We supply lumbar support exoskeletons for lifting trials in warehouses and clinics.
We need the powered hip joint for them, a series elastic actuator worn at each hip.

1. Quantity: 20 joints a year.
2. When straightening the hip from any bent posture: 28 N m continuously and 45.7 N m for the few seconds of a lift. Rising from a deep squat, at 80° of flexion: 55 N m.
3. Travel from the hanging thigh: at least 25° backward and 80° forward, with hard limits. Speed: 140°/s.
4. It gives by at least 5° at 45.7 N m, and the drive's torque can be read in steps of 1 N m or finer.
5. Our frame has three M4 holes on a 99 mm circle, one at the top and one 60° to each side. The frame is open inside that circle.
6. Our thigh bar's end is 8 mm thick and just under 13 mm wide. It turns on a 4 mm cross pin, 64.5 mm from the hip axis and 9 mm from the frame's face, and must swing 30° outward. The cuff sits 0.3 m from the hip axis. Allow for 10 kg of leg on the pin.
7. Room: 105 mm along the hip axis, and 70 mm from that axis all round, thigh attachment aside.
8. Mass: 2.2 kg at most.
9. Supply: 24 V, with a motor rated at 160 W.
10. It is worn indoors over clothing, which grease must not reach. Our outer shell keeps fingers away.
11. Our technicians have hand tools. They must be able to change the motor with the thigh bar in place.
12. Cost aim: €3,500 for parts and assembly, with no money for tooling.

The maker is a small precision engineering firm. It has the usual suppliers for castings, sheet metal, mouldings, printed parts, heat treatment, grinding, plating, springs and catalogue drives.

The designer's answer:

## What a squat asks of the joint

Three torques matter: 28 N m lasting, 45.7 N m for seconds, and 55 N m only in deep flexion. The last is needed where the hip is most bent, so stored energy can supply part of it.

The cuff turns torque into side load. At 55 N m it pushes with 55 / 0.3 = 183 N. The leg adds 98 N at the pin; pushed sideways, that is 98 × 0.0645 = 6.3 N m of tilt.

## Ratio: a narrow window

A flat 24 V, 160 W motor gives 0.457 N m lasting at 6.4 A, 0.712 N m at 10 A, and 2,700 rpm. I assume 70% gear efficiency.

- Lasting torque: 28 / (0.457 × 0.7) = at least 88 to 1.
- Lift: 45.7 / (0.712 × 0.7) = at least 92 to 1.
- Speed: 2,700 × 6 / 140 = at most 115 to 1.

The standard ratio of 100 fits; 80 and 120 do not. It gives 32 N m lasting, 50 N m peak and 162°/s.

## Fitting it into 105 mm

The stack comes to 93 mm, which leaves 12 mm for any longer alternative.

| Choice | Taken | Alternative | Why it loses |
|---|---|---|---|
| Motor | flat, 90 × 27 mm | slim motor of equal power | about 80 mm long |
| Reducer | strain wave set, 17 mm long, rated 47 N m | two-stage planetary | 60 mm or so, where 29 mm is free; has backlash |
| Series spring | slotted disc, 8 mm thick | torsion bar | at 700 MPa of shear it is 6.9 mm thick and needs 34 mm of length to give 5° |
| Squat help | spiral spring beside the drive | more motor current | needs 55 / (7.12 × 0.7) = 11 A, and passes the 48 N m at which the series spring stops reading |
| Gear support | bare gear set and one crossed roller bearing | housed gear unit | costs more and repeats a housing that we need anyway |

## Two springs, two jobs

**Series spring.** A give of 5° at 45.7 N m allows at most 523 N m/rad. The disc has two curved arms from rim to hub and is set at 460 N m/rad, so it gives 45.7 / 460 = 0.099 rad, or 5.7°. A 12-bit output encoder, read against the motor's own encoder, resolves 0.00153 rad, which is 0.71 N m a step. Estimated arm stress is 630 MPa at the lasting torque and 900 MPa at 45.7 N m, against a yield strength of 1,400 MPa; fatigue life is still to be tested.

At 6° of twist, or 48 N m, a lug on the link meets a notch in the spring's rim. Overload then passes the arms by.

**Spiral spring.** It joins the link to the cover and is relaxed with the thigh hanging. The strip is 3.1 × 15 mm and about 790 mm long: 200,000 × 15 × 3.1³ / (12 × 790) = 9.4 N m/rad. At 80° it adds 13 N m, so the motor side supplies only 42 of the 55. The price is that it resists forward swing by the same amount. On the flexion stop its tang's root bears an estimated 870 MPa, so its life needs a test too.

## Keeping the leg off the gear

A bare strain wave set cannot carry side load. Two thin ball bearings of 70 mm bore would be 90 mm across and 20 mm long. One crossed roller bearing, 70 × 81 × 5 mm, takes radial load, thrust and tilt. The pin lies 34 mm from its middle, so with the thigh straight cuff and leg together tilt it by up to (183 + 98) × 0.034 = 9.6 N m. With the bar swung 30° outward the cuff lies 84 mm to the other side and pushes with 205 N, and the tilt grows to 205 × 0.084 + 98 × 0.034 = 21 N m.

The series spring's arms must not carry the leg either. A bronze journal on the spring's hub therefore runs in the output flange's 20 mm bore, and a PTFE ring backs the link's disc. They slide only through the spring's twist.

Four steel bushes join link and spring hub. At 48 N m each carries 48 / (4 × 0.00625) = 1.9 kN, without relying on friction.

## The fork and the stops

The thigh bar's pin sits in a fork with 6 mm cheeks, 19 mm apart between centres. At 55 N m the cuff's force makes 183 × 0.2355 = 43 N m at the pin, or 2.3 kN on each cheek. That bends the cheek, about 14 mm deep, over 7.5 mm: 2,270 × 7.5 / 196 = 87 MPa before stress concentration. A cheek 10 mm deep would bear 2,270 × 7.5 / 100 = 170 MPa, and its life at peak torque would be finite. With the bar swung 30° outward, one 14 mm cheek is also pulled lengthwise with 1.27 kN, and bears (2,200 × 7.5 + 1,270 × 2) / 196 + 1,270 / 84 = 112 MPa. The fork's floor slants so that the bar can swing 30° outward. It lies 6.5 mm from the pin's axis, so a bar that hangs straight may reach 6 mm past that axis: 6 × sin 30° + 4 × cos 30° = 6.5 mm. Its end's corners must then be rounded to 6 mm, to clear the 3 mm radii beside the floor; a square end may hardly pass that axis.

The ends of a window in the cover's wall stop the arm, 30° backward and 90° forward. At 50 N m the contact carries 50 / 0.0425 = 1.2 kN on about 5.5 mm², or 210 MPa. The series spring absorbs 460 × 0.105² / 2 = 2.5 J before its own stop meets, so the drive must slow to 70°/s in the last 10° to keep the rotor's energy, by estimate, below that. Nor may it push toward the stop there, since 50 N m through 0.105 rad would add 5 J. A bolt and ring dowel beside each stop lead the force into the case.

## Making twenty a year

With no tooling money, castings and mouldings are out; pieces come from bar, tube, plate and sheet. Wire erosion could cut the springs, but it is slow and leaves a recast skin on their stressed faces. They are milled soft, then hardened.

| Piece | Material | Process and what it asks of the shape |
|---|---|---|
| Cover, case, motor flange | aluminium 7075-T6 | turned, then milled; fits that must be coaxial share one set-up |
| Coupling, output hub, bearing spacer | aluminium 7075-T6 | turned; the spacer is faced to suit its bearing |
| Output link | aluminium 7075-T6 | milled; the slanting floor is cut in tilted soft jaws |
| Output flange | 42CrMo4 | turned, milled, copper plated |
| Series spring | 42CrMo4 | turned, milled, hardened, ground, zinc flake coated, as electroplating could embrittle it |
| Clamp ring, bearing cap, drive bushes, ring dowels | 42CrMo4 | turned; bushes and dowels ground |
| Spiral spring | stainless steel 420 | milled half way from each face, hardened to 48 HRC, tab and holes ground |
| Hub journal | phosphor bronze | turned |
| Thrust ring, felt seal | PTFE, felt | laser cut |

Motor, gear set, bearing, encoder, magnet, O-ring, sockets, key, pins and screws are bought.

## Grease and wires

The output hub is blind and closes the gear room. An O-ring seals the motor flange with (1.5 − 1.15) / 1.5 = 23% squeeze. A felt ring, 1.3 mm thick in a 0.9 mm gap, wipes the output flange.

The output encoder sits on the cover's fixed post and faces a magnet in the link across 0.8 mm. Its leads run through the post to a socket in the cover's back, inside the frame's opening. Motor power and signals enter at the motor's tab, so no cable crosses the joint.

## Assembly and service

1. Put the hub and its bearing in the case; screw in the cap; add spacer, felt and the gear's fixed ring.
2. Join flange, series spring, thrust ring, link and journal. Pin on the relaxed spiral, already pressed into the cover.
3. Bolt that group to the case. Fit the flexspline and its screws from the motor side.
4. Slide in the motor with its flange and wave generator, and fit six bolts.

Undoing those six bolts frees the motor with its flange and wave generator, which then move to the new motor; the thigh bar stays. The series spring lies deeper and needs the joint opened from both ends.

## Check against the brief

| Target | Verdict |
|---|---|
| 28 N m lasting | 32 N m calculated; efficiency and heating to be tested |
| 45.7 N m lift | 50 N m calculated at 10 A, about 9 A needed for the lift; that 9% to spare rests on the assumed efficiency, and below 64% the drive must give more than 10 A; efficiency and life of series spring and fork to be tested |
| 55 N m at 80° | 63 N m calculated; fork and spiral spring to be tested |
| Travel 25° and 80° | met: 30° and 90°; stop impact to be tested |
| 140°/s | met from 20° backward to 80° forward: 162°/s; missed in the last 5° backward, where the drive slows. Full speed there needs the stop at 25 + 10 = 35°, further than most hips reach: is 70°/s enough for you in those 5°? The model below still has the stop at 30°. |
| 5° give, 1 N m steps | met by calculation: 5.7° and 0.71 N m; reading ends at 48 N m |
| Frame and thigh bar | frame met: 4.2 mm holes on 99 mm; thigh bar open: 4 mm eye, 13 mm fork, for a bar with rounded corners that ends at most 6 mm past its pin's axis: does yours? If not, the fork's floor must go deeper |
| 10 kg leg | bearing path provided; the bearing's rating to be checked against 21 N m of tilt; wear of the journal and PTFE ring to be tested |
| 105 mm long, 70 mm radius | met by the joint itself: 93 mm, and 62 mm at the corners of the motor's tab; room for the plugs and cables of motor and output encoder to be tested |
| 2.2 kg | 1.96 kg estimated; to be weighed |
| 24 V, 160 W | met: the catalogue motor is rated 160 W at 24 V |
| Grease kept in | O-ring, blind hub and felt; to be tested |
| Motor change | met: six bolts, then the end screw and three motor screws, with hand tools |
| €3,500 | not costed: quotes must be sought before release; served by the bare gear set, catalogue motor and pieces without tooling |

I accept one weak spot: the spring room is open at the window and relies on the outer shell.

Three others I do not accept:

- The series spring may wear out early, as lifts at 45.7 N m are the joint's daily work. If its tested life is too short, the disc must be thicker than 8 mm, with slimmer arms; 12 mm of length is free.
- The fork's life at peak torque is still to be tested, even with cheeks 14 mm deep, and a break in mid-lift would leave the wearer alone with the load.
- There is no brake, so the joint does not lock without power, and a wearer deep in a squat could fall. When power fails, the exoskeleton's drive must connect the motor's windings across a resistor, so that the joint sinks slowly, but only while the hip is bent further than in walking, where the same drag would trip the wearer. To know that angle, the drive and the output encoder need a small reserve battery; the angle and the resistor's value have to be found by test.

The resistor is not in the model below. I will not release the joint for wear until the drive has it, and it, the fork and the series spring are tested.

design.py (build123d, millimetres) builds the pieces and their assembly, and ends with product, the parts list, where each made piece names the folder of its shop programs. Its other words: bodies: what moves as one, the first standing still; joins: how the copies of a body hold; joints: a tree, each at 0 in the pose drawn; stops: copies that meet at the end of a range; couples: gears, screws, belts and cables; springs: their two ends; cables: drawn only; order: each copy with the way it comes from, and how far; show: about six seconds of the product at work; stands: false if it is held, hung or bolted down; mounted: what a wall, door or bench holds; flexes: a piece that bends as the hinge; part_of: the larger machine; yearly: how many are made in a year; spec: the ratings, loads, sizes and flows of such a product; drives: what moves each axis; tools: tool points with their payload; unit: two parts of one bought reducer or screw; tolerances: datums, sizes and fits that matter, by piece. Part 1 of 2:

FILE: design.py
"""Rotary series elastic hip actuator with a parallel spiral spring, for a lumbar support exoskeleton.

Every round piece has its z axis on the hip axis, pointing at the motor. Angles are counted as seen from the motor.
"""
import math

from build123d import *


EXTENSION, FLEXION = 30, 90  # travel of the link to each side of its hanging pose
SERIES_TWIST, TWIST_STOP = 5.8, 6
RATIO, GEAR_EFFICIENCY = 100, 0.7
MOTOR_TORQUE, MOTOR_PEAK = 0.457, 0.712  # N m, at the lasting 6.4 A and at the servo drive's limit of 10 A
NOMINAL_TORQUE = 45.7
LEAD_IN = 0.3
SLIP = 0.02  # play of a pilot, off the shaft
PRESS = 0.02  # interference of a pin or bush
PAIR_PLAY = 0.03  # of two dowels or spigots that go in at once
TRUE_POSITION = 0.03  # zone of the holes and spigots that locate in pairs or fours
BOND = 0.03  # play of a seat that takes retaining compound
M3_CLEAR, M4_CLOSE, M5_CLEAR = 3.4, 4.2, 5.5
M3_COUNTERBORE, M3_NARROW_COUNTERBORE = 6, 5.8

# Housing and its lugs
BODY_D, BODY_BORE, GREATEST_D = 90, 86, 105.6
LUG_PCD, LUG_W, LUG_T, LUG_CORNER = 99, 14, 3, 5.5
LUG_ROOT = 1.7  # cutter radius at the root of each lug
FEET = (30, 90, 150)
STOP_LUG = 320  # ties the extension stop to the case, as the lug at 150 degrees does the flexion stop
COVER_LUGS = (*FEET, STOP_LUG)
MOTOR_LUGS = (30, 90, 150, 210, 270, 330)
REGISTER_D, REGISTER_L, REGISTER_PLAY = 88, 1.5, 0.1  # lip of the cover: it centres the post
# Two ring dowels round the outer bolts clock the cover, and each leads the force on the stop beside it into the case
DOWEL_LUGS, RING_DOWEL_D, RING_DOWEL_L, RING_DOWEL_SEAT = (FEET[-1], STOP_LUG), 5, 3.4, 1.8

# Strain wave gear, short cup, size 25
GEAR_D, GEAR_T, GEAR_L, GEAR_PITCH_D = 85, 7, 17, 63.5
GEAR_PCD, GEAR_SCREWS, GEAR_SINK = 75, 12, 3.3
JACK_HOLES = (105, 285)
CUP_BORE, CUP_WALL, CUP_BOSS_D, CUP_BOSS_T = 61.2, 0.4, 40, 3
OUTPUT_BORE, OUTPUT_PCD, OUTPUT_SCREWS, OUTPUT_ANGLE = 20, 30, 6, 50
CAM_D, CAM_BORE, CAM_T, CAM_PCD, CAM_SCREWS = 44, 24, 6.3, 30, 4

# Crossed roller bearing under the gear's output
ROLLER_BORE, ROLLER_D, ROLLER_W = 70, 81, 5
ROLLER_INNER_LAND, ROLLER_OUTER_LAND = 73, 78.6  # the shoulders touch one ring each
ROLLER_PLAY = 0.03  # on the aluminium hub, which takes it up as it warms by 40 K
# A threaded cap draws its outer ring onto the case's shoulder; the flange presses its inner ring onto the hub's collar through a spacer
CAP_THREAD, CAP_PITCH, CAP_L, CAP_LIP, CAP_BORE = 85, 0.75, 3.4, 0.9, 81.2
CAP_NOTCHES, CAP_NOTCH_W, CAP_NOTCH_R, CAP_NOTCH_DEPTH = 4, 4, 41.5, 1.2
SPACER_BORE, SPACER_CRUSH = 70.1, 0.04  # the spacer stands proud of the hub, and springs the flange
SPACER_FIT = 0.02  # each way: the bearing's width varies, so each spacer is faced to suit its own bearing and hub

# Case
CASE_L, SHOULDER_DEPTH, SHOULDER_T, SHOULDER_BORE = 34, 12, 5.5, 66
RELIEF_DEPTH, ROLLER_SEAT_L, THREAD_RELIEF_W = 1.2, 2, 1.1  # room for the hub's collar, the bearing's pilot and the thread's run-out

# Motor flange
MOTOR_FLANGE_T, MOTOR_PILOT_D, MOTOR_PCD = 3, 26, 35
MOTOR_SCREWS = (90, 210, 330)
MOTOR_SCREW_SINK = 1.5
SPIGOT_BORE, SPIGOT_L = 81, 1.5  # centres the motor in the gear's seat
O_RING_CORD, GROOVE_W, GROOVE_DEPTH = 1.5, 1.9, 1.15  # O-ring 85 x 1.5

# Motor, from its mounting face
MOTOR_D, MOTOR_L, MOTOR_BASE_T, MOTOR_BOARD_T = 90, 27, 6, 1.6
BELL_START, BELL_EDGE, BELL_BOSS_D, BELL_BOSS_H = 10.3, 2.5, 40, 1.5
TAB_ANGLE, TAB_W, TAB_TIP, TAB_CORNER = 85, 41, 60, 5
SOCKET_W, SOCKET_H, SOCKET_L, SOCKET_DEPTH, SOCKET_R, SOCKET_PITCH = 18, 9.6, 12.8, 9, 51.5, 4.2  # Mini-Fit Jr, eight ways
ENCODER_SOCKET, ENCODER_SOCKET_Y = (5, 9, 4), -14
PHASE_LEADS, PHASE_LEAD_R, PHASE_LEAD_D = (70, 85, 100), 25, 1.4
SHAFT_D = 10
BELL_WALL, MAGNET_T, AIR_GAP, POLES, TEETH = 2, 2.5, 0.5, 22, 24
CORE_START, CORE_T, CORE_YOKE_D, TOOTH_W, COIL_T = 12.5, 9, 46, 3, 1.4
TUBE_D, MOTOR_BEARING_D, MOTOR_BEARING_W = 28, 22, 6  # two ball bearings 6900
MOTOR_BEARINGS = (-1, 15.5)
MOTOR_PILOT_L, MOTOR_THREAD, COLLAR_D = 2, 5.5, 13
KEY_W, KEY_L, KEY_SEAT, KEY_TOP = 3, 8, 3.2, 6.4  # DIN 6885 on a 10 mm shaft

# Coupling, from the face that bears on the cam
COUPLING_D, COUPLING_T, COUPLING_NOSE_D, COUPLING_NOSE_L, COUPLING_HUB_L, COUPLING_EDGE = 44, 2, 23, 2, 10, 2
END_RECESS_D, END_RECESS, END_WASHER_D, END_WASHER_T, END_GAP = 15, 2, 12, 1, 0.3  # end screw against the cam's thrust

# Output hub, clamp ring and felt seal
HUB_BORE, HUB_COLLAR_T, HUB_PILOT_L, HUB_RECESS = 65, 0.8, 1.5, 1.35
HUB_DOWEL_D, HUB_DOWEL_L, HUB_DOWEL_PCD, HUB_DOWEL_ANGLE, HUB_DOWEL_PLAY = 3, 6, 58, 320, 0.1  # lines up the flange's threads with the hub's holes
CLAMP_D, CLAMP_T, CLAMP_EDGE, CLAMP_SPIGOT_L, CLAMP_BORE = 39.4, 2, 0.6, 2, 16  # inside the boss and rounded, so that the diaphragm flexes clear of it
FELT_D, FELT_BORE, FELT_T, FELT_GAP = 84, 80.6, 1.3, 0.9  # soft and oiled; it runs outside the flange's tapped holes

# Output flange
FLANGE_D, FLANGE_T = 85, 2.5
FLANGE_HUB_D, FLANGE_HUB_T = 40, 5  # one diameter of thread for the six M5
FLANGE_BOSS_D, FLANGE_H = 7, 5.3
RIM_SPIGOTS, RIM_SPIGOT_D, RIM_SPIGOT_L = (100, 280), 5, 1.5  # on the two bosses where the spring's arms end: they centre the rim and take the arms' 900 N

# Series torsion spring
SPRING_D, SPRING_T, SPRING_RIM_BORE, SPRING_HUB_D = 85, 8, 77.5, 20
RIM_PCD, RIM_SCREWS, RIM_ANGLE, RIM_HOLE = 77.5, 6, 40, 3.2
RIM_SINK = 2.6  # the screws' heads stand 0.4 proud and hold the thrust ring in place
HUB_PCD, HUB_SCREWS, HUB_ANGLE = 12.5, 4, 78
SEAT_CLEAR = 0.3  # under a spigot or bush in its seat
PAD_D, PAD_BLEND = 7.4, 3  # the rim's inner pads round its bolts
HUB_BLEND, RIM_BLEND = 1.7, 2.3  # where the arms meet hub and rim
# Edges of one arm from hub to rim, as (angle, radius). The two arms give 460 N m a radian, and are evenly stressed:
# 630 MPa at the lasting torque, 900 at the nominal one and 950 on the overload stop, against a yield strength of 1400
ARM_INSIDE = ((92, 9.5), (87, 12.5), (101, 20.3), (119, 24.9), (150, 29.1), (180, 31.2), (200, 30), (222, 27.2), (248, 26.8), (270, 29.8), (285, 34.3), (294, 39.5))
ARM_OUTSIDE = ((40, 9.5), (60, 14), (84, 22.7), (108, 28.2), (138, 31.5), (160, 32.3), (180, 32.8), (200, 31.8), (222, 28.7), (248, 29.1), (270, 33.5), (282, 39.5))
# Overload stop: a lug on the link's edge in a notch in the back of the rim. What exceeds 48 N m passes here and spares the arms and the hub
LUG_ANGLE, LUG_SPAN, LUG_H, NOTCH_DEPTH, NOTCH_ROOT = 315, 10, 3.5, 3, 0.38

# Four steel bushes, pressed through the link into the spring's hub and drawn tight by the hub's screws, carry the torque without play:
# on the overload stop 1.9 kN each, 95 MPa on the link and 115 MPa of shear, even with no friction
BUSH_D, BUSH_SEAT, BUSH_HEAD_D, BUSH_HEAD_T = 5.5, 4, 7.2, 0.9

# The link is carried by the gear's output, past the spring's arms, and turns on it only by the series twist. A greased bronze journal
# on the spring's hub runs in the flange's bore; its collar and a PTFE ring between rim and link take thrust and tilt
JOURNAL_PLAY, JOURNAL_END_PLAY, JOURNAL_COLLAR_D, JOURNAL_COLLAR_T, JOURNAL_SINK = 0.04, 0.05, 22.6, 1.1, 3
JOURNAL_PILOT_PLAY = 0.06  # the collar also centres the flange on the output hub
THRUST_BORE, THRUST_T, THRUST_PLAY = 70, 0.8, 0.5

# Output link, with its arm along -y
LINK_D, LINK_T, LINK_ANGLE = 85, 4, 265
LINK_BOSS_D, LINK_GAP = 7.2, 0.9
ARM_W, ARM_TIP, ARM_BEND = 25, 69.5, 12
ARM_ROOT = 1.7  # cutter radius where the arm leaves the disc
EYE_R, EYE_DEPTH, EYE_HOLE, CHEEK_T, CHEEK_DEPTH = 5, 15.5, 4, 6, 14  # the hinge's pin is fast in these eyes, and the thigh bar turns on it
FORK_FLOOR, ABDUCTION, CHEEK_ROOT = 6.5, 30, 3.05  # the floor slants, so that a thigh bar 8 thick swings outward by that angle
RIB_START = 38  # a rib behind the arm seats the spiral's anchor and stiffens the fork's root
FORK_BLEND = 4.76  # the ball cutter's radius; the cheeks bend at 44 MPa, before stress concentration, at the lasting torque on a cuff 0.3 m down the thigh
LINK_RECESS_D = 21  # for the heads of the bushes
ENCODER_MAGNET_D, ENCODER_MAGNET_T, MAGNET_GAP = 4, 3, 0.8

# Spiral spring
SPIRAL_W, STRIP_T, STRIP_GAP, SPIRAL_START_R = 15, 3.1, 2.7, 14.5
SPIRAL_SWEEP = 4 * 360 + 230  # 4.6 turns, clockwise and outward from the tang
SLOT_ANGLE, TANG_TIP, TANG_CORNER, TANG_KNEE, TANG_ROOT = 118, 2.8, 0.5, 2.5, 2
TANG_PRESS = 0.03  # ground and pressed into the post's slot, it bears on its whole flanks: 125 MPa in full flexion
ANCHOR_W, ANCHOR_R, ANCHOR_TIP, ANCHOR_CORNER, ANCHOR_PITCH = 18, 45.5, 50.5, 4, 8
PIN_D, PIN_L, ANCHOR_PRESS = 4, 16, 0.01  # two hardened dowels, pressed through the link into the anchor: 2 kN each in full flexion
SPIRAL_CLEAR = 0.7  # to the cover's back

# Cover, from its rim
COVER_L, COVER_BACK_T, WALL_END = 29, 2, 323
STOP_L, STOP_BEVEL = 15, 0.6  # tooth that ends the extension
FOOT_W, FOOT_T = 12.5, 5  # the square lugs that bolt to the exoskeleton's frame
POST_D, POST_HOLE, SLOT_MOUTH = 25, 5, 1.5
SLOT_W = 4.15  # a little wider than the cutter that reaches its floor
SLOT_END = 1.3  # from the axis to the centre of its round end
POST_CLEAR = 0.1  # from the tang to the post's end face, where the encoder's board covers it

# Output encoder and its socket
ENCODER_D, ENCODER_T, ENCODER_PCD, CHIP_W, CHIP_T, STEM_L = 14, 1, 11, 6, 1.2, 7
ENCODER_SCREWS = (SLOT_ANGLE - 90, SLOT_ANGLE + 90)
ENCODER_THREAD = 4.5
SOLDER_ROOM_R, SOLDER_ROOM_L, SOLDER_ROOM_W, SOLDER_ROOM_DEPTH = 5, 8, 3.2, 2  # keeps the leads and their joints off the post, under the board
# M5 sensor socket (IEC 61076-2-105), screwed against its hexagon in a well in the cover's back, with a way of its own for the leads
SIGNAL_R, SIGNAL_ANGLE, WELL_D, WELL_DEPTH, LEAD_HOLE, CABLE_D = 6.7, SLOT_ANGLE + 180, 9.5, 6, 3, 1.5
SIGNAL_THREAD, SIGNAL_PITCH, SIGNAL_THREAD_L, SIGNAL_TAPPED, SIGNAL_HEX, SIGNAL_HEX_T = 5, 0.5, 4, 6, 6, 2

# Stations along the axis: z of each piece's origin, from the case's motor end
GEAR_Z = -SHOULDER_DEPTH + GEAR_T
ROLLER_Z = -SHOULDER_DEPTH - SHOULDER_T - ROLLER_W
CAP_Z = ROLLER_Z - CAP_LIP
HUB_Z = GEAR_Z - GEAR_L
FLANGE_Z = CAP_Z - FELT_GAP
SPRING_Z = FLANGE_Z - FLANGE_H
LINK_Z = SPRING_Z - SPRING_T - LINK_GAP
COVER_Z = -CASE_L
COVER_DEPTH = COVER_L - COVER_BACK_T
SPIRAL_Z = COVER_Z - COVER_DEPTH + SPIRAL_CLEAR + SPIRAL_W
ENCODER_Z = SPIRAL_Z + POST_CLEAR
MAGNET_Z = ENCODER_Z + ENCODER_T + CHIP_T + MAGNET_GAP
BUSH_Z = MAGNET_Z + BUSH_HEAD_T
SIGNAL_Z = COVER_Z - COVER_L + WELL_DEPTH
CLAMP_Z = HUB_Z + CUP_BOSS_T
MOTOR_Z = MOTOR_FLANGE_T
BOARD_Z = MOTOR_Z + MOTOR_BASE_T
COLLAR_Z = GEAR_Z + COUPLING_T + COUPLING_NOSE_L
END_WASHER_Z = GEAR_Z - COUPLING_HUB_L + END_RECESS
KEY_Z = (COLLAR_Z + END_WASHER_Z) / 2

# Sizes that follow
POST_FACE = ENCODER_Z - COVER_Z
SLOT_FLOOR = SPIRAL_Z - SPIRAL_W - COVER_Z
TANG_T = SLOT_W + TANG_PRESS
RING_DOWEL_SLIP_D = RING_DOWEL_D + PRESS + PAIR_PLAY
RIB_FACE, RECESS_FACE, MAGNET_FLOOR = (z - LINK_Z for z in (SPIRAL_Z, BUSH_Z, MAGNET_Z + ENCODER_MAGNET_T))
HUB_WEB = HUB_Z - FLANGE_Z
HUB_COLLAR = ROLLER_Z + ROLLER_W - HUB_Z
SPACER_T = ROLLER_Z - FLANGE_Z + SPACER_CRUSH
JOURNAL_L = FLANGE_H + JOURNAL_END_PLAY
BUSH_L = SPRING_Z - SPRING_T + BUSH_SEAT - BUSH_Z
NOTCH_SPAN = LUG_SPAN + 2 * TWIST_STOP
LINK_TURN = LINK_ANGLE - 270
AXIS_HEIGHT = ARM_TIP * math.cos(math.radians(LINK_TURN)) - ARM_W / 2 * math.sin(math.radians(LINK_TURN))
PITCH = STRIP_T + STRIP_GAP
CORE_D = MOTOR_D - 2 * (BELL_WALL + MAGNET_T + AIR_GAP)
SHAFT_END = END_WASHER_Z + END_GAP - MOTOR_Z

UP = (Align.CENTER, Align.CENTER, Align.MIN)
DOWN = (Align.CENTER, Align.CENTER, Align.MAX)
OUTWARD = (Align.MIN, Align.CENTER)


def polar(radius, angle):
    return (radius * math.cos(math.radians(angle)), radius * math.sin(math.radians(angle)))


def spread(count, first=0):
    return tuple(first + k * 360 / count for k in range(count))


def circle_of(pcd, angles, z=0):
    return [(*polar(pcd / 2, angle), z) for angle in angles]


def at_radius(shapes, radius):
    return [v for v in shapes if abs(math.hypot(v.X, v.Y) - radius) < 0.01]


def rims(part, *rings):
    """The circular edges about the axis, each given as (diameter, z)."""
    return [e for e in part.edges().filter_by(GeomType.CIRCLE)
            if any(abs(e.radius - d / 2) < 0.001 and (e.arc_center - Vector(0, 0, z)).length < 0.001 for d, z in rings)]


def turned(*profile):
    """A half section through (diameter, z) points, to be revolved about z."""
    with BuildSketch(Plane.XZ) as section:
        Polygon(*[(d / 2, z) for d, z in profile], align=None)
    return section.sketch


def sector(inside, outside, middle, span):
    """Part of a ring between two diameters, with radial ends."""
    with BuildSketch() as part:
        Circle(outside / 2)
        Circle(inside / 2, mode=Mode.SUBTRACT)
        Polygon((0, 0), polar(outside, middle - span / 2), polar(outside, middle + span / 2), align=None, mode=Mode.INTERSECT)
    return part.sketch


def lugged_outline(angles, width=LUG_W, corner=LUG_CORNER):
    """The body's circle with a lug at each angle: round-cornered, or square and ending on the greatest diameter."""
    with BuildSketch() as outline:
        for angle in angles:
            with Locations(Rot(0, 0, angle)):
                if corner:
                    RectangleRounded(GREATEST_D / 2, width, corner, align=OUTWARD)
                else:
                    Rectangle(GREATEST_D, width, align=OUTWARD)
        if not corner:
            Circle(GREATEST_D / 2, mode=Mode.INTERSECT)
        Circle(BODY_D / 2)
        fillet([v for v in at_radius(outline.vertices(), BODY_D / 2) if abs(v.Y) > 0.01], LUG_ROOT)
    return outline.sketch


def stop_face(way):
    """The wall's end that the arm meets, in flexion (-1) or extension (1), from outside in; its inner corner clears the arm's root."""
    angle, corner = LINK_ANGLE + (EXTENSION if way > 0 else -FLEXION), math.sqrt(BODY_BORE ** 2 - ARM_W ** 2) / 2
    return [Vector(along, way * (ARM_W / 2 + aside)).rotate(Axis.Z, angle) for along, aside in ((GREATEST_D / 2 + 5, 0), (corner + STOP_BEVEL, 0), (corner - 2, 2 + STOP_BEVEL))]


def window_outline(relieved):
    """What is cut from the cover's wall: the sweep of the arm, which reaches further behind the stop tooth."""
    middle = LINK_ANGLE + (EXTENSION - FLEXION) / 2
    end = [polar(GREATEST_D / 2 + 5, WALL_END), polar(BODY_BORE / 2 - 2, WALL_END)] if relieved else stop_face(1)
    with BuildSketch() as window:
        Polygon(*stop_face(-1)[::-1], polar(2 * GREATEST_D, middle), *end, polar(POST_D, middle), align=None)
    return window.sketch


def post_outline():
    """The post, with the slot for the spiral spring's tang."""
    with BuildSketch() as post:
        Circle(POST_D / 2)
        with Locations(Rot(0, 0, SLOT_ANGLE) * Pos(SLOT_END + POST_D / 2, 0)):
            SlotCenterToCenter(POST_D, SLOT_W, mode=Mode.SUBTRACT)
        fillet([v for v in at_radius(post.vertices(), POST_D / 2) if abs(v.Y) > 0.01], SLOT_MOUTH)
    return post.sketch


def make_cover():
    with BuildPart() as cover:
        Cylinder(BODY_D / 2, COVER_L, align=DOWN)
        extrude(lugged_outline(COVER_LUGS), amount=-LUG_T)
        extrude(Pos(0, 0, -COVER_L) * lugged_outline(FEET, FOOT_W, 0), amount=FOOT_T)
        Cylinder((REGISTER_D - REGISTER_PLAY) / 2, REGISTER_L, align=UP)
        chamfer(rims(cover, (REGISTER_D - REGISTER_PLAY, REGISTER_L)), LEAD_IN)
        with Locations((0, 0, -COVER_DEPTH)):
            Cylinder(BODY_BORE / 2, COVER_DEPTH + REGISTER_L, align=UP, mode=Mode.SUBTRACT)
        # window whose ends stop the link
        extrude(window_outline(False), amount=STOP_L, both=True, mode=Mode.SUBTRACT)
        extrude(Pos(0, 0, -STOP_L) * window_outline(True), amount=STOP_L - COVER_DEPTH, mode=Mode.SUBTRACT)
        # post: arbor of the spiral and seat of the encoder
        with Locations((0, 0, -COVER_DEPTH)):
            Cylinder(POST_D / 2, COVER_DEPTH + POST_FACE, align=UP)
        with BuildSketch(Plane.XY.offset(SLOT_FLOOR)):
            Circle(POST_D)
            add(post_outline(), mode=Mode.SUBTRACT)
        extrude(amount=-SLOT_FLOOR, mode=Mode.SUBTRACT)
        with Locations((0, 0, POST_FACE)):
            Cylinder(POST_HOLE / 2, STEM_L + SEAT_CLEAR, align=DOWN, mode=Mode.SUBTRACT)
        with Locations((*polar(SIGNAL_R, SIGNAL_ANGLE), -COVER_L)):
            Cylinder(WELL_D / 2, WELL_DEPTH, align=UP, mode=Mode.SUBTRACT)
            Cylinder(SIGNAL_THREAD / 2, WELL_DEPTH + SIGNAL_TAPPED, align=UP, mode=Mode.SUBTRACT)  # M5 x 0.5
            Hole(LEAD_HOLE / 2)
        with BuildSketch(Plane.XY.offset(POST_FACE)):
            with Locations(polar(SOLDER_ROOM_R, SIGNAL_ANGLE)):
                SlotCenterToCenter(SOLDER_ROOM_L, SOLDER_ROOM_W, rotation=SIGNAL_ANGLE + 90)
        extrude(amount=-SOLDER_ROOM_DEPTH, mode=Mode.SUBTRACT)
        with Locations(*circle_of(ENCODER_PCD, ENCODER_SCREWS, POST_FACE)):
            Cylinder(0.8, ENCODER_THREAD, align=DOWN, mode=Mode.SUBTRACT)  # M1.6
        with Locations(*circle_of(LUG_PCD, COVER_LUGS)):
            Cylinder(M3_CLEAR / 2, LUG_T, align=DOWN, mode=Mode.SUBTRACT)
        with Locations(*circle_of(LUG_PCD, DOWEL_LUGS)):
            Cylinder(RING_DOWEL_SLIP_D / 2, RING_DOWEL_SEAT, align=DOWN, mode=Mode.SUBTRACT)
        with Locations(*circle_of(LUG_PCD, FEET, -COVER_L)):
            Cylinder(M4_CLOSE / 2, FOOT_T, align=UP, mode=Mode.SUBTRACT)
    return cover.part


def make_case():
    seat, register = -SHOULDER_DEPTH - SHOULDER_T, REGISTER_L + LEAD_IN - CASE_L
    pilot = seat - ROLLER_SEAT_L
    with BuildPart() as case:
        Cylinder(BODY_D / 2, CASE_L, align=DOWN)
        extrude(lugged_outline(MOTOR_LUGS), amount=-LUG_T)
        extrude(Pos(0, 0, -CASE_L) * lugged_outline(COVER_LUGS), amount=LUG_T)
        revolve(turned((0, 0), (GEAR_D, 0), (GEAR_D, -SHOULDER_DEPTH), (SHOULDER_BORE, -SHOULDER_DEPTH), (SHOULDER_BORE, seat + RELIEF_DEPTH),
                       (ROLLER_OUTER_LAND, seat + RELIEF_DEPTH), (ROLLER_OUTER_LAND, seat), (ROLLER_D, seat), (ROLLER_D, pilot), (BODY_BORE, pilot),
                       (BODY_BORE, pilot - THREAD_RELIEF_W), (CAP_THREAD, pilot - THREAD_RELIEF_W), (CAP_THREAD, CAP_Z), (BODY_BORE, CAP_Z),  # M85 x 0.75
                       (BODY_BORE, register), (REGISTER_D, register), (REGISTER_D, -CASE_L), (0, -CASE_L)), Axis.Z, mode=Mode.SUBTRACT)
        chamfer(rims(case, (GEAR_D, 0), (ROLLER_D, pilot)), LEAD_IN)
        with Locations(*circle_of(GEAR_PCD, spread(GEAR_SCREWS))):
            Hole(1.5)  # M3
        with Locations(*circle_of(LUG_PCD, MOTOR_LUGS)):
            Hole(M3_CLEAR / 2)
        with Locations(*circle_of(LUG_PCD, DOWEL_LUGS, -CASE_L)):
            Cylinder(M3_CLEAR / 2, LUG_T, align=UP, mode=Mode.SUBTRACT)
            Cylinder(RING_DOWEL_D / 2, RING_DOWEL_SEAT, align=UP, mode=Mode.SUBTRACT)
    return case.part


def make_ring_dowel():
    """Pressed into the case and a slip fit in the cover"""
    with BuildPart() as dowel:
        Cylinder((RING_DOWEL_D + PRESS) / 2, RING_DOWEL_L, align=DOWN)
        chamfer(dowel.edges().filter_by(GeomType.CIRCLE), LEAD_IN)
        Hole(RIM_HOLE / 2)
    return dowel.part


def make_bearing_cap():
    """Screws into the case, M85 x 0.75 with thread lock, by a peg spanner in its notches"""
    with BuildPart() as cap:
        revolve(turned((ROLLER_OUTER_LAND, 0), (CAP_THREAD, 0), (CAP_THREAD, CAP_L), (CAP_BORE, CAP_L), (CAP_BORE, CAP_LIP), (ROLLER_OUTER_LAND, CAP_LIP)), Axis.Z)
        chamfer(rims(cap, (CAP_THREAD, CAP_L)), LEAD_IN)
        with PolarLocations(CAP_NOTCH_R + CAP_NOTCH_W / 2, CAP_NOTCHES):
            Cylinder(CAP_NOTCH_W / 2, CAP_NOTCH_DEPTH, align=UP, mode=Mode.SUBTRACT)
    return cap.part


def make_bearing_spacer():
    """Between the bearing's inner ring and the flange"""
    with BuildPart() as spacer:
        Cylinder(ROLLER_INNER_LAND / 2, SPACER_T, align=DOWN)
        Hole(SPACER_BORE / 2)
    return spacer.part


def make_motor_flange():
    with BuildPart() as flange:
        extrude(lugged_outline(MOTOR_LUGS), amount=MOTOR_FLANGE_T)
        revolve(turned((SPIGOT_BORE, 0), (GEAR_D - SLIP, 0), (GEAR_D - SLIP, -SPIGOT_L), (SPIGOT_BORE, -SPIGOT_L)), Axis.Z)
        with BuildSketch():
            Circle(GEAR_D / 2 + GROOVE_W)
            Circle((GEAR_D - SLIP) / 2, mode=Mode.SUBTRACT)
        extrude(amount=GROOVE_DEPTH, mode=Mode.SUBTRACT)
        Hole(MOTOR_PILOT_D / 2)
        chamfer(rims(flange, (GEAR_D - SLIP, -SPIGOT_L), (MOTOR_PILOT_D, MOTOR_FLANGE_T)), LEAD_IN)
        with Locations(*circle_of(LUG_PCD, MOTOR_LUGS), *circle_of(MOTOR_PCD, MOTOR_SCREWS)):
            Hole(M3_CLEAR / 2)
        with Locations(*circle_of(MOTOR_PCD, MOTOR_SCREWS)):
            Cylinder(M3_COUNTERBORE / 2, MOTOR_SCREW_SINK, align=UP, mode=Mode.SUBTRACT)
    return flange.part


def make_coupling():
    nose = COUPLING_T + COUPLING_NOSE_L
    with BuildPart() as coupling:
        revolve(turned((SHAFT_D, nose), (COUPLING_NOSE_D, nose), (COUPLING_NOSE_D, COUPLING_T), (COUPLING_D, COUPLING_T), (COUPLING_D, 0),
                       (CAM_BORE - SLIP, 0), (CAM_BORE - SLIP, -COUPLING_HUB_L), (END_RECESS_D, -COUPLING_HUB_L),
                       (END_RECESS_D, END_RECESS - COUPLING_HUB_L), (SHAFT_D, END_RECESS - COUPLING_HUB_L)), Axis.Z)
        chamfer(rims(coupling, (CAM_BORE - SLIP, -COUPLING_HUB_L)), COUPLING_EDGE)
        chamfer(rims(coupling, (SHAFT_D, nose), (COUPLING_NOSE_D, nose), (COUPLING_D, COUPLING_T), (COUPLING_D, 0)), LEAD_IN)
        with BuildSketch():
            Rectangle(KEY_TOP, KEY_W, align=OUTWARD)
        extrude(amount=COUPLING_HUB_L, both=True, mode=Mode.SUBTRACT)
        with Locations(*circle_of(CAM_PCD, spread(CAM_SCREWS))):
            Hole(RIM_HOLE / 2)
    return coupling.part


def make_output_hub():
    """Carries the flexspline and the flange in the crossed roller bearing, and closes the gear's grease room"""
    journal, top, recess = ROLLER_BORE - ROLLER_PLAY, HUB_COLLAR + HUB_COLLAR_T, JOURNAL_COLLAR_D + JOURNAL_PILOT_PLAY
    with BuildPart() as hub:
        revolve(turned((0, 0), (CUP_BOSS_D, 0), (CUP_BOSS_D, HUB_PILOT_L), (HUB_BORE, HUB_PILOT_L), (HUB_BORE, top), (ROLLER_INNER_LAND, top), (ROLLER_INNER_LAND, HUB_COLLAR),
                       (journal, HUB_COLLAR), (journal, -HUB_WEB), (recess, -HUB_WEB), (recess, HUB_RECESS - HUB_WEB), (0, HUB_RECESS - HUB_WEB)), Axis.Z)
        chamfer(rims(hub, (CUP_BOSS_D, HUB_PILOT_L), (journal, -HUB_WEB), (recess, -HUB_WEB)), LEAD_IN)
        with Locations(*circle_of(OUTPUT_PCD, spread(OUTPUT_SCREWS, OUTPUT_ANGLE))):
            Hole(M5_CLEAR / 2)
        with Locations(polar(HUB_DOWEL_PCD / 2, HUB_DOWEL_ANGLE)):
            Hole((HUB_DOWEL_D - PRESS) / 2)
    return hub.part


def make_clamp_ring():
    """Spreads the screws' load over the flexspline's boss, and is centred in its bore"""
    with BuildPart() as ring:
        Cylinder(CLAMP_D / 2, CLAMP_T, align=UP)
        Cylinder((OUTPUT_BORE - SLIP) / 2, CLAMP_SPIGOT_L, align=DOWN)
        fillet(rims(ring, (CLAMP_D, 0)), CLAMP_EDGE)
        chamfer(rims(ring, (OUTPUT_BORE - SLIP, -CLAMP_SPIGOT_L)), LEAD_IN)
        Hole(CLAMP_BORE / 2)
        with Locations(*circle_of(OUTPUT_PCD, spread(OUTPUT_SCREWS, OUTPUT_ANGLE))):
            Hole(M5_CLEAR / 2)
    return ring.part


def make_felt_seal():
    """Wipes the flange and keeps the grease off the springs"""
    with BuildPart() as felt:
        Cylinder(FELT_D / 2, FELT_T, align=DOWN)
        Hole(FELT_BORE / 2)
    return felt.part


def make_output_flange():
    with BuildPart() as flange:
        Cylinder(FLANGE_D / 2, FLANGE_T, align=DOWN)
        Cylinder(FLANGE_HUB_D / 2, FLANGE_HUB_T, align=DOWN)
        Hole(OUTPUT_BORE / 2)
        chamfer(rims(flange, (FLANGE_D, 0), (OUTPUT_BORE, 0)), LEAD_IN)
        with Locations(*circle_of(RIM_PCD, spread(RIM_SCREWS, RIM_ANGLE))):
            Cylinder(FLANGE_BOSS_D / 2, FLANGE_H, align=DOWN)  # keep the spring's arms off the disc
        with Locations(*circle_of(RIM_PCD, RIM_SPIGOTS, -FLANGE_H)):
            Cylinder((RIM_SPIGOT_D - PAIR_PLAY) / 2, RIM_SPIGOT_L, align=DOWN)
        chamfer(flange.edges().group_by(Axis.Z)[0], LEAD_IN)
        with Locations(*circle_of(RIM_PCD, spread(RIM_SCREWS, RIM_ANGLE))):
            Hole(1.5)  # M3
        with Locations(polar(HUB_DOWEL_PCD / 2, HUB_DOWEL_ANGLE)):
            Hole((HUB_DOWEL_D + HUB_DOWEL_PLAY) / 2)
        with Locations(*circle_of(OUTPUT_PCD, spread(OUTPUT_SCREWS, OUTPUT_ANGLE))):
            Hole(2.5)  # M5
    return flange.part


def torsion_spring_outline():
    with BuildSketch() as arm:
        with BuildLine():
            inside = Spline(*[polar(r, a) for a, r in ARM_INSIDE])
            outside = Spline(*[polar(r, a) for a, r in ARM_OUTSIDE])
            Line(inside @ 1, outside @ 1)
            Polyline(inside @ 0, (0, 0), outside @ 0)
        make_face()
    with BuildSketch() as spring:
        Circle(SPRING_D / 2)
        Circle(SPRING_RIM_BORE / 2, mode=Mode.SUBTRACT)
        Circle(SPRING_HUB_D / 2)
        with PolarLocations(0, 2):
            add(arm.sketch)
        corners = lambda radius: [v for v in at_radius(spring.vertices(), radius) if abs(v.Y) > 0.01]
        fillet(corners(SPRING_HUB_D / 2), HUB_BLEND)
        fillet(corners(SPRING_RIM_BORE / 2), RIM_BLEND)
        pads = circle_of(RIM_PCD, [RIM_ANGLE + turn for turn in (0, 120, 180, 300)])
        with Locations(*pads):
            Circle(PAD_D / 2)
        fillet([v for v in corners(SPRING_RIM_BORE / 2) if any(math.dist(p, tuple(v)) < PAD_D for p in pads)], PAD_BLEND)
    return spring.sketch


def notch_outline():
    return sector(THRUST_BORE, BODY_D, LUG_ANGLE, NOTCH_SPAN)


def make_torsion_spring():
    with BuildPart() as notch:
        extrude(Pos(0, 0, -SPRING_T) * notch_outline(), amount=NOTCH_DEPTH)
        fillet(notch.edges().group_by(Axis.Z)[-1].filter_by(GeomType.LINE), NOTCH_ROOT)
    with BuildPart() as spring:
        extrude(torsion_spring_outline(), amount=-SPRING_T)
        add(notch.part, mode=Mode.SUBTRACT)
        with Locations(*circle_of(HUB_PCD, spread(HUB_SCREWS, HUB_ANGLE), -SPRING_T)):
            Hole(M4_CLOSE / 2)
            Cylinder(BUSH_D / 2, BUSH_SEAT + SEAT_CLEAR, align=UP, mode=Mode.SUBTRACT)
        with Locations(*circle_of(RIM_PCD, spread(RIM_SCREWS, RIM_ANGLE), -SPRING_T)):
            Hole(RIM_HOLE / 2)
            Cylinder(M3_NARROW_COUNTERBORE / 2, RIM_SINK, align=UP, mode=Mode.SUBTRACT)
        with Locations(*circle_of(RIM_PCD, RIM_SPIGOTS)):
            Cylinder(RIM_SPIGOT_D / 2, RIM_SPIGOT_L + SEAT_CLEAR, align=DOWN, mode=Mode.SUBTRACT)
    return spring.part


def make_hub_journal():
    """Finds its own centre in the flange's bore, and is then clamped on the spring's hub"""
    with BuildPart() as journal:
        Cylinder((OUTPUT_BORE - JOURNAL_PLAY) / 2, JOURNAL_L, align=UP)
        chamfer(journal.edges().group_by(Axis.Z)[0], LEAD_IN)
        with Locations((0, 0, JOURNAL_L)):
            Cylinder(JOURNAL_COLLAR_D / 2, JOURNAL_COLLAR_T, align=UP)
        with Locations(*circle_of(HUB_PCD, spread(HUB_SCREWS, HUB_ANGLE), JOURNAL_L + JOURNAL_COLLAR_T)):
            CounterBoreHole(M3_CLEAR / 2, M3_NARROW_COUNTERBORE / 2, JOURNAL_SINK)
    return journal.part


def thrust_ring_outline():
    with BuildSketch() as outline:
        Circle(SPRING_D / 2)
        Circle(THRUST_BORE / 2, mode=Mode.SUBTRACT)
        add(sector(SPRING_RIM_BORE - 2 * THRUST_PLAY, BODY_D, LUG_ANGLE, NOTCH_SPAN + 2), mode=Mode.SUBTRACT)
        with Locations(*circle_of(RIM_PCD, spread(RIM_SCREWS, RIM_ANGLE))):
            Circle(M3_NARROW_COUNTERBORE / 2, mode=Mode.SUBTRACT)
    return outline.sketch


def make_thrust_ring():
    """The link's disc lands on it under a side load"""
    with BuildPart() as ring:
        extrude(thrust_ring_outline(), amount=-THRUST_T)
    return ring.part


def make_drive_bush():
    """Dowel and nut in one"""
    with BuildPart() as bush:
        Cylinder((BUSH_D + PRESS) / 2, BUSH_L, align=UP)
        chamfer(bush.edges().group_by(Axis.Z)[-1], LEAD_IN)
        Cylinder(BUSH_HEAD_D / 2, BUSH_HEAD_T, align=DOWN)
        Hole(1.5)  # M3
    return bush.part


def link_outline(root=ARM_ROOT):
    with BuildSketch() as outline:
        Circle(LINK_D / 2)
        Rectangle(ARM_W, ARM_TIP, align=(Align.CENTER, Align.MAX))
        fillet([v for v in at_radius(outline.vertices(), LINK_D / 2) if v.Y < -1], root)
    return outline.sketch


def stop_lug_outline():
    return sector(SPRING_RIM_BORE, LINK_D, LUG_ANGLE - LINK_TURN, LUG_SPAN)


ANCHOR_HOLES = [(side * ANCHOR_PITCH / 2, -ANCHOR_R) for side in (-1, 1)]
LINK_HUB_HOLES = circle_of(HUB_PCD, spread(HUB_SCREWS, HUB_ANGLE - LINK_TURN))
EYE_Y = EYE_R - ARM_TIP
RIB_SECTION = [(side * (ARM_W / 2 + LINK_T + z), z) for side, z in ((-1, 0), (-1, RIB_FACE), (1, RIB_FACE), (1, 0))]  # its flanks run at 45 degrees into the arm's back edges


def make_output_link():
    back, inner = -LINK_T, EYE_Y - EYE_R + CHEEK_DEPTH  # the cheeks reach further toward the hip than the eyes
    with BuildPart() as link:
        # fork for the thigh bar's passive sideways hinge, blended into the rib and trimmed to the arm's width
        with BuildSketch(Plane.YZ):
            with Locations((inner - CHEEK_DEPTH / 2, -EYE_DEPTH)):
                SlotOverall(CHEEK_DEPTH, 2 * EYE_R)
                Rectangle(CHEEK_DEPTH, EYE_DEPTH + 2 * FORK_BLEND, align=(Align.CENTER, Align.MIN))
        extrude(amount=ARM_W, both=True)
        with BuildSketch(Plane.XZ.offset(RIB_START)):
            Polygon(*RIB_SECTION, align=None)
        extrude(amount=-EYE_Y - RIB_START)
        fillet([e for e in link.edges() if abs(e.center().Y - inner) < 0.01 and RIB_FACE - 0.01 < e.center().Z < -0.01 and abs(e.center().X) < ARM_W - 1], FORK_BLEND)
        extrude(link_outline(), amount=back)
        extrude(link_outline(), amount=-EYE_DEPTH - EYE_R, mode=Mode.INTERSECT)
        with BuildSketch(Plane.YZ):
            with Locations((ARM_BEND - ARM_TIP, -ARM_BEND)):
                Rectangle(ARM_BEND, ARM_BEND, align=(Align.MAX, Align.MIN))
                Circle(ARM_BEND, mode=Mode.SUBTRACT)
        extrude(amount=ARM_W, both=True, mode=Mode.SUBTRACT)
        with BuildSketch(Plane(Location((0, EYE_Y, -EYE_DEPTH), (90 - ABDUCTION, 0, 0)))):
            with Locations((0, FORK_FLOOR)):
                RectangleRounded(ARM_W - 2 * CHEEK_T, EYE_DEPTH, CHEEK_ROOT, align=(Align.CENTER, Align.MAX))
        extrude(amount=2 * EYE_R, both=True, mode=Mode.SUBTRACT)
        with Locations(Location((0, EYE_Y, -EYE_DEPTH), (0, 90, 0))):
            Cylinder(EYE_HOLE / 2, ARM_W, mode=Mode.SUBTRACT)
        extrude(stop_lug_outline(), amount=LUG_H)
        # hub, with the pocket of the encoder's magnet
        with Locations(*LINK_HUB_HOLES):
            Cylinder(LINK_BOSS_D / 2, LINK_GAP, align=UP)  # keep the disc off the spring's arms
            Hole(BUSH_D / 2)
        with Locations((0, 0, back)):
            Cylinder(LINK_RECESS_D / 2, RECESS_FACE - back, align=UP, mode=Mode.SUBTRACT)
            Cylinder(ENCODER_MAGNET_D / 2 + BOND, MAGNET_FLOOR - back, align=UP, mode=Mode.SUBTRACT)
        with Locations(*ANCHOR_HOLES):
            Hole((PIN_D - PRESS) / 2)
    return link.part


def coil_edge(offset):
    """One edge of the spiral's strip, in tangent quarter circles that grow by a quarter of the pitch."""
    step, lead = PITCH / 4, 15
    with BuildLine() as edge:
        for k in range(SPIRAL_SWEEP // 90 + 1):
            start, before = SLOT_ANGLE - 90 * k, lead if k == 0 else 0
            CenterArc(polar(step / math.sqrt(2), start - 135), SPIRAL_START_R + offset + (k + 0.5) * step, start + before, -before - min(90, SPIRAL_SWEEP - 90 * k))
    return edge.wire()


def spiral_outline(tang=TANG_T):
    inner, outer = coil_edge(-STRIP_T / 2), coil_edge(STRIP_T / 2)
    by_radius = lambda edge: sorted((edge @ 0, edge @ 1), key=lambda p: p.length)
    near = lambda sketch, turn, x, y: sketch.vertices().sort_by_distance(Vector(x, y).rotate(Axis.Z, turn))[0]
    with BuildSketch() as spiral:
        with BuildLine():
            add([inner, outer])
            for ends in zip(by_radius(inner), by_radius(outer)):
                Line(*ends)
        make_face()
        with Locations(Rot(0, 0, SLOT_ANGLE) * Pos(SPIRAL_START_R, tang / 2)):
            Rectangle(PITCH, PITCH / 2, align=(Align.CENTER, Align.MIN), mode=Mode.SUBTRACT)
        fillet(near(spiral, SLOT_ANGLE, SPIRAL_START_R + STRIP_T / 2, tang / 2), TANG_KNEE)
        with Locations(Rot(0, 0, SLOT_ANGLE) * Pos(TANG_TIP, 0)):
            Rectangle(SPIRAL_START_R - STRIP_T / 2 + 0.2 - TANG_TIP, tang, align=OUTWARD)
        fillet(near(spiral, SLOT_ANGLE, SPIRAL_START_R - STRIP_T / 2, -tang / 2), TANG_ROOT)
        fillet(at_radius(spiral.vertices(), math.hypot(TANG_TIP, tang / 2)), TANG_CORNER)
        # anchor for the link's dowels
        middle = SPIRAL_START_R + PITCH * (SPIRAL_SWEEP - 45) / 360
        with Locations(Rot(0, 0, LINK_TURN) * Pos(0, -ANCHOR_TIP)):
            Rectangle(ANCHOR_W, ANCHOR_TIP - middle, align=(Align.CENTER, Align.MIN))
        with Locations(Rot(0, 0, LINK_TURN) * Pos(-ANCHOR_W / 2, -middle)):
            Rectangle(PITCH, PITCH, align=(Align.MAX, Align.CENTER), mode=Mode.SUBTRACT)
        fillet([near(spiral, LINK_TURN, *corner) for corner in ((-ANCHOR_W / 2, -ANCHOR_TIP), (ANCHOR_W / 2, -ANCHOR_TIP), (ANCHOR_W / 2, -middle - 1))], ANCHOR_CORNER)
    return spiral.sketch


SPIRAL_HOLES = [tuple(Vector(hole).rotate(Axis.Z, LINK_TURN)) for hole in ANCHOR_HOLES]


def make_spiral_spring():
    with BuildPart() as spring:
        extrude(spiral_outline(), amount=-SPIRAL_W)
        with Locations(*SPIRAL_HOLES):
            Hole((PIN_D - ANCHOR_PRESS) / 2)
    return spring.part


# Bought: the strain wave gear set. Its 200 and 202 teeth and the cam's oval are left smooth, and the wave bearing is one solid

def make_circular_spline():
    with BuildPart() as ring:
        Cylinder(GEAR_D / 2, GEAR_T, align=DOWN)
        chamfer(ring.edges().filter_by(GeomType.CIRCLE), LEAD_IN)
        Hole(GEAR_PITCH_D / 2 + 0.05)
        with Locations(*circle_of(GEAR_PCD, spread(GEAR_SCREWS))):
            CounterBoreHole(M3_CLEAR / 2, M3_COUNTERBORE / 2, GEAR_SINK)
        with Locations(*circle_of(GEAR_PCD, JACK_HOLES)):
            Hole(1.5)
    return ring.part


def make_flexspline():
    cup, floor = CUP_BORE + 2 * CUP_WALL, CUP_BOSS_T - GEAR_L
    with BuildPart() as flexspline:
        revolve(turned((CUP_BORE, 0), (GEAR_PITCH_D - 0.1, 0), (GEAR_PITCH_D - 0.1, -GEAR_T), (cup, -GEAR_T - 1), (cup, floor + 0.6), (cup - 2, floor - CUP_WALL),
                       (CUP_BOSS_D - SLIP, floor - CUP_WALL), (CUP_BOSS_D - SLIP, -GEAR_L), (OUTPUT_BORE, -GEAR_L), (OUTPUT_BORE, floor), (CUP_BORE - 1.6, floor), (CUP_BORE, floor + 0.8)), Axis.Z)
        with Locations(*circle_of(OUTPUT_PCD, spread(OUTPUT_SCREWS, OUTPUT_ANGLE))):
            Hole(M5_CLEAR / 2)
    return flexspline.part


def make_wave_cam():
    with BuildPart() as cam:
        Cylinder(CAM_D / 2, CAM_T, align=DOWN)
        Hole(CAM_BORE / 2)
        chamfer(rims(cam, (CAM_BORE, 0)), LEAD_IN)
        with Locations(*circle_of(CAM_PCD, spread(CAM_SCREWS))):
            Hole(1.5)
    return cam.part


def make_wave_bearing():
    outside, ball, race, balls = CUP_BORE - 0.1, 5.8, 1.5, 23
    middle = (outside + CAM_D) / 2
    with BuildPart() as bearing:
        for bore in (CAM_D, outside - 2 * race):
            revolve(turned((bore, 0), (bore + 2 * race, 0), (bore + 2 * race, -CAM_T), (bore, -CAM_T)), Axis.Z)
        with Locations(*circle_of(middle, spread(balls), -CAM_T / 2 - 0.2)):
            Sphere(ball / 2)
        revolve(turned((middle - 4, -0.2), (middle + 4, -0.2), (middle + 4, -1.6), (middle - 4, -1.6)), Axis.Z)  # cage
    return bearing.part


# Bought

def make_motor_base():
    top = MOTOR_BEARINGS[1] + MOTOR_BEARING_W
    with BuildPart() as base:
        revolve(turned((MOTOR_BEARING_D, -MOTOR_PILOT_L), (MOTOR_PILOT_D - SLIP, -MOTOR_PILOT_L), (MOTOR_PILOT_D - SLIP, 0), (MOTOR_D, 0), (MOTOR_D, MOTOR_BASE_T),
                       (TUBE_D + 4, MOTOR_BASE_T), (TUBE_D + 4, CORE_START), (TUBE_D, CORE_START), (TUBE_D, top), (MOTOR_BEARING_D, top),
                       (MOTOR_BEARING_D, MOTOR_BEARINGS[1]), (MOTOR_BEARING_D - 3, MOTOR_BEARINGS[1]), (MOTOR_BEARING_D - 3, MOTOR_BEARINGS[0] + MOTOR_BEARING_W),
                       (MOTOR_BEARING_D, MOTOR_BEARINGS[0] + MOTOR_BEARING_W)), Axis.Z)
        with Locations(*circle_of(MOTOR_PCD, MOTOR_SCREWS)):
            Cylinder(1.5, MOTOR_THREAD, align=UP, mode=Mode.SUBTRACT)
    return base.part


def make_motor_board():
    """Carries the Hall sensors and the encoder, and leads the three phases from the socket on its tab to the winding."""
    with BuildPart() as board:
        with BuildSketch() as outline:
            Rectangle(TAB_TIP, TAB_W, align=OUTWARD)
            chamfer(outline.vertices().group_by(Axis.X)[-1], TAB_CORNER)
            Circle(MOTOR_D / 2)
            fillet([v for v in at_radius(outline.vertices(), MOTOR_D / 2) if abs(v.Y) > 1], TAB_CORNER)
            Circle(TUBE_D / 2 + 2, mode=Mode.SUBTRACT)
        extrude(amount=MOTOR_BOARD_T)
        with Locations((0, 0, MOTOR_BOARD_T)):
            with PolarLocations(CORE_D / 2 - 2, 3, 60):
                Box(3, 3, 1.1, align=UP)
    return board.part


def make_motor_socket():
    well, pin, catch = 3.6, 1.1, 3.4
    with BuildPart() as socket:
        Box(SOCKET_H, SOCKET_W, SOCKET_L, align=UP)
        with Locations((0, 0, SOCKET_L - SOCKET_DEPTH)):
            with GridLocations(SOCKET_PITCH, SOCKET_PITCH, 2, 4):
                Box(well, well, SOCKET_DEPTH, align=UP, mode=Mode.SUBTRACT)
                Box(pin, pin, SOCKET_DEPTH - 3, align=UP)
        with BuildSketch(Plane.XZ):  # catch for the plug's latch
            with Locations((SOCKET_H / 2, SOCKET_L - 1)):
                Polygon((0, 0), (0, -catch), (1.4, -catch), (1.4, 1 - catch), align=None)
        extrude(amount=catch / 2, both=True)
    return socket.part


def make_motor_encoder_socket():
    """Behind the tab, opening outward"""
    length, width, height = ENCODER_SOCKET
    with BuildPart() as socket:
        Box(length, width, height, align=DOWN)
        with Locations((1, 0, -height / 2)):
            Box(length - 2, width - 1.4, height - 1.6, mode=Mode.SUBTRACT)
    return socket.part


def make_motor_stator():
    with BuildPart() as core:
        with BuildSketch():
            Circle(CORE_D / 2)
            Circle(CORE_D / 2 - 1.5, mode=Mode.SUBTRACT)
            with PolarLocations(CORE_D / 2, TEETH, 180 / TEETH):
                Rectangle(4, 2, mode=Mode.SUBTRACT)
            with PolarLocations(0, TEETH):
                Rectangle(CORE_D / 2 - 1, TOOTH_W, align=OUTWARD)
            Circle(CORE_YOKE_D / 2)
            Circle(TUBE_D / 2, mode=Mode.SUBTRACT)
        extrude(amount=CORE_T)
    return core.part


def make_motor_winding():
    start, length = CORE_YOKE_D / 2 + 0.5, (CORE_D - CORE_YOKE_D) / 2 - 2.5
    with BuildPart() as coil:
        with BuildSketch(Plane.YZ.offset(start)):
            with Locations((0, CORE_T / 2)):
                RectangleRounded(TOOTH_W + 2 * COIL_T, CORE_T + 2 * COIL_T, COIL_T)
                Rectangle(TOOTH_W, CORE_T, mode=Mode.SUBTRACT)
        extrude(amount=length)
    with BuildPart() as winding:
        with PolarLocations(0, TEETH):
            add(coil.part)
        revolve(turned((2 * start + 2, -0.8), (2 * start + 5, -0.8), (2 * start + 5, -2), (2 * start + 2, -2)), Axis.Z)  # the wires from coil to coil
    return winding.part


def make_motor_rotor():
    face, collar = MOTOR_L - BELL_BOSS_H, COLLAR_Z - MOTOR_Z
    bore, ceiling = MOTOR_D - 2 * BELL_WALL, face - BELL_WALL
    with BuildPart() as rotor:
        revolve(turned((0, SHAFT_END), (SHAFT_D - SLIP / 2, SHAFT_END), (SHAFT_D - SLIP / 2, collar), (COLLAR_D, collar), (COLLAR_D, MOTOR_BEARINGS[0]), (SHAFT_D, MOTOR_BEARINGS[0]),
                       (SHAFT_D, MOTOR_BEARINGS[1] + MOTOR_BEARING_W), (COLLAR_D, MOTOR_BEARINGS[1] + MOTOR_BEARING_W), (COLLAR_D, ceiling), (bore - 2, ceiling), (bore, ceiling - 1),
                       (bore, BELL_START), (MOTOR_D, BELL_START), (MOTOR_D, face), (BELL_BOSS_D, face), (BELL_BOSS_D, MOTOR_L), (SHAFT_D + 0.6, MOTOR_L),
                       (SHAFT_D, MOTOR_L - 0.4), (SHAFT_D - 0.6, MOTOR_L), (0, MOTOR_L)), Axis.Z)
        fillet(rims(rotor, (MOTOR_D, face)), BELL_EDGE)
        fillet(rims(rotor, (BELL_BOSS_D, MOTOR_L)), 0.6)
        chamfer(rims(rotor, (SHAFT_D - SLIP / 2, SHAFT_END)), LEAD_IN)
        with BuildSketch(Plane.XZ.offset(-KEY_SEAT)):
            with Locations((0, KEY_Z - MOTOR_Z)):
                SlotOverall(KEY_L, KEY_W, rotation=90)
        extrude(amount=-KEY_W, mode=Mode.SUBTRACT)
        with Locations((0, 0, SHAFT_END)):
            Cylinder(2, 9, align=UP, mode=Mode.SUBTRACT)  # M4
    return rotor.part


def make_motor_magnets():
    outside = MOTOR_D / 2 - BELL_WALL
    with BuildPart() as magnets:
        with BuildSketch():
            Circle(outside)
            Circle(outside - MAGNET_T, mode=Mode.SUBTRACT)
            with PolarLocations(outside - MAGNET_T, POLES):
                Rectangle(2 * MAGNET_T - 1, 1.5, mode=Mode.SUBTRACT)
        extrude(amount=CORE_T)
    return magnets.part


def ring(bore, outside, width, edge=0.15):
    with BuildPart() as plain:
        Cylinder(outside / 2, width, align=UP)
        Hole(bore / 2)
        chamfer(plain.edges().filter_by(GeomType.CIRCLE), edge)
    return plain.part


def make_motor_bearing():
    return ring(SHAFT_D + SLIP, MOTOR_BEARING_D, MOTOR_BEARING_W)

# Bought: bearing, encoder and small parts. The bearing is two plain rings without rollers

def make_roller_outer_ring():
    return ring((ROLLER_BORE + ROLLER_D) / 2 + 0.05, ROLLER_D, ROLLER_W)


def make_roller_inner_ring():
    return ring(ROLLER_BORE, (ROLLER_BORE + ROLLER_D) / 2 - 0.05, ROLLER_W)


def make_encoder_board():
    with BuildPart() as board:
        Cylinder(ENCODER_D / 2, ENCODER_T, align=UP)
        with Locations(*circle_of(ENCODER_PCD, (0, 180))):
            Hole(0.9)
        with Locations((0, 0, ENCODER_T)):
            with PolarLocations(ENCODER_D / 2 - 1.3, 6, 225, 90, endpoint=True):  # solder pads
                Box(1.6, 1, 0.2, align=UP)
            with Locations((0, CHIP_W / 2 + 1.6)):
                Box(1.6, 0.8, 0.8, align=UP)
    return board.part


def make_encoder_chip():
    with BuildPart() as chip:
        Box(CHIP_W, CHIP_W, CHIP_T, align=UP)
    return chip.part


def make_encoder_stem():
    """Centres the board in the post."""
    return ring(POST_HOLE - 2, POST_HOLE - 0.05, STEM_L)


def make_encoder_magnet():
    with BuildPart() as magnet:
        Cylinder(ENCODER_MAGNET_D / 2, ENCODER_MAGNET_T, align=UP)
        chamfer(magnet.edges().filter_by(GeomType.CIRCLE), 0.15)
    return magnet.part


def make_signal_socket():
    with BuildPart() as socket:
        Cylinder(SIGNAL_THREAD / 2, SIGNAL_THREAD_L, align=UP)
        with BuildSketch():
            RegularPolygon(SIGNAL_HEX / 2, 6, major_radius=False)
        extrude(amount=-SIGNAL_HEX_T)
        Cylinder(SIGNAL_THREAD / 2, WELL_DEPTH, align=DOWN)  # takes the plug's ring nut
        with BuildSketch(Plane.XY.offset(-WELL_DEPTH)):
            Circle(SIGNAL_THREAD / 2 - 0.6)
            with Locations((0, SIGNAL_THREAD / 2 - 0.6)):
                Rectangle(0.8, 1, mode=Mode.SUBTRACT)  # key
            with PolarLocations(0.95, 4, 45):
                Circle(0.25, mode=Mode.SUBTRACT)
        extrude(amount=WELL_DEPTH - SIGNAL_HEX_T, mode=Mode.SUBTRACT)
    return socket.part


def make_key():
    with BuildPart() as key:
        with BuildSketch():
            SlotOverall(KEY_L, KEY_W, rotation=90)
        extrude(amount=-KEY_W)
    return key.part


def make_o_ring():
    with BuildPart() as seal:
        Torus((GEAR_D + O_RING_CORD) / 2, O_RING_CORD / 2)
    return seal.part


def make_end_washer():
    return ring(4.3, END_WASHER_D, END_WASHER_T, 0.05)


CAP_HEADS = {1.6: (3, 1.6, 1.5), 3: (5.5, 3, 2.5)}  # ISO 4762: diameter, height, key
BUTTON_HEADS = {3: (5.7, 1.65, 2), 4: (7.6, 2.2, 2.5), 5: (9.5, 2.75, 3)}  # ISO 7380
BOLT_L, BOLT_FLANGE_D, BOLT_FLANGE_T = 10, 6.9, 0.6  # ISO 7380-2 M3
NUT_FLATS, NUT_H, FLANGE_NUT_H, NUT_FLANGE_D = 5.5, 2.4, 3.7, 8


def screw(d, length, button=False, flanged=False):
    head, height, key = (BUTTON_HEADS if button else CAP_HEADS)[d]
    with BuildPart() as part:
        with BuildSketch(Plane.XZ):
            with BuildLine():
                shank = Polyline((0, height), (0, -length), (0.38 * d, -length), (d / 2, 0.12 * d - length), (d / 2, 0), (head / 2, 0), (head / 2, height * (0.15 if button else 0.9)))
                if button:
                    crown = RadiusArc(shank @ 1, (0.6 * key, height), -0.6 * head)
                else:
                    crown = Line(shank @ 1, (0.45 * head, height))
                Line(crown @ 1, shank @ 0)
            make_face()
        revolve(axis=Axis.Z)
        if flanged:
            Cylinder(BOLT_FLANGE_D / 2, BOLT_FLANGE_T, align=UP)
        with BuildSketch(Plane.XY.offset(height)):
            RegularPolygon(key / 2, 6, major_radius=False)
        extrude(amount=-0.55 * height, mode=Mode.SUBTRACT)
    return part.part


def nut(height, flanged=False):
    with BuildPart() as part:
        with BuildSketch():
            RegularPolygon(NUT_FLATS / 2, 6, major_radius=False)
        extrude(amount=height)
        revolve(turned((0, 0), (NUT_FLATS, 0), (NUT_FLATS + 1.2, 0.45), (NUT_FLATS + 1.2, height - 0.45), (NUT_FLATS, height), (0, height)), Axis.Z, mode=Mode.INTERSECT)
        if flanged:
            revolve(turned((0, 0), (NUT_FLANGE_D, 0), (NUT_FLANGE_D, 0.7), (NUT_FLATS - 0.2, 1.3), (0, 1.3)), Axis.Z)
        Hole(1.5)
    return part.part


def make_case_bolt():
    return screw(3, BOLT_L, button=True, flanged=True)


def make_cover_nut():
    return nut(NUT_H)


def make_flange_nut():
    return nut(FLANGE_NUT_H, flanged=True)


def make_gear_screw():
    return screw(3, 8)


def make_motor_screw():
    return screw(3, 6, button=True)


def make_rim_screw():
    return screw(3, 10)


def make_hub_screw():
    return screw(3, 12)


def dowel_pin(d, length):
    with BuildPart() as pin:
        Cylinder(d / 2, length, align=UP)
        chamfer(pin.edges().filter_by(GeomType.CIRCLE), d / 10)
    return pin.part


def make_anchor_pin():
    return dowel_pin(PIN_D, PIN_L)


def make_hub_dowel():
    return dowel_pin(HUB_DOWEL_D, HUB_DOWEL_L)


def make_end_screw():
    return screw(4, 8, button=True)


def make_flexspline_screw():
    return screw(5, 12, button=True)


def make_encoder_screw():
    return screw(1.6, 4)


STACK = Location((0, 0, AXIS_HEIGHT), (90, 0, 0))
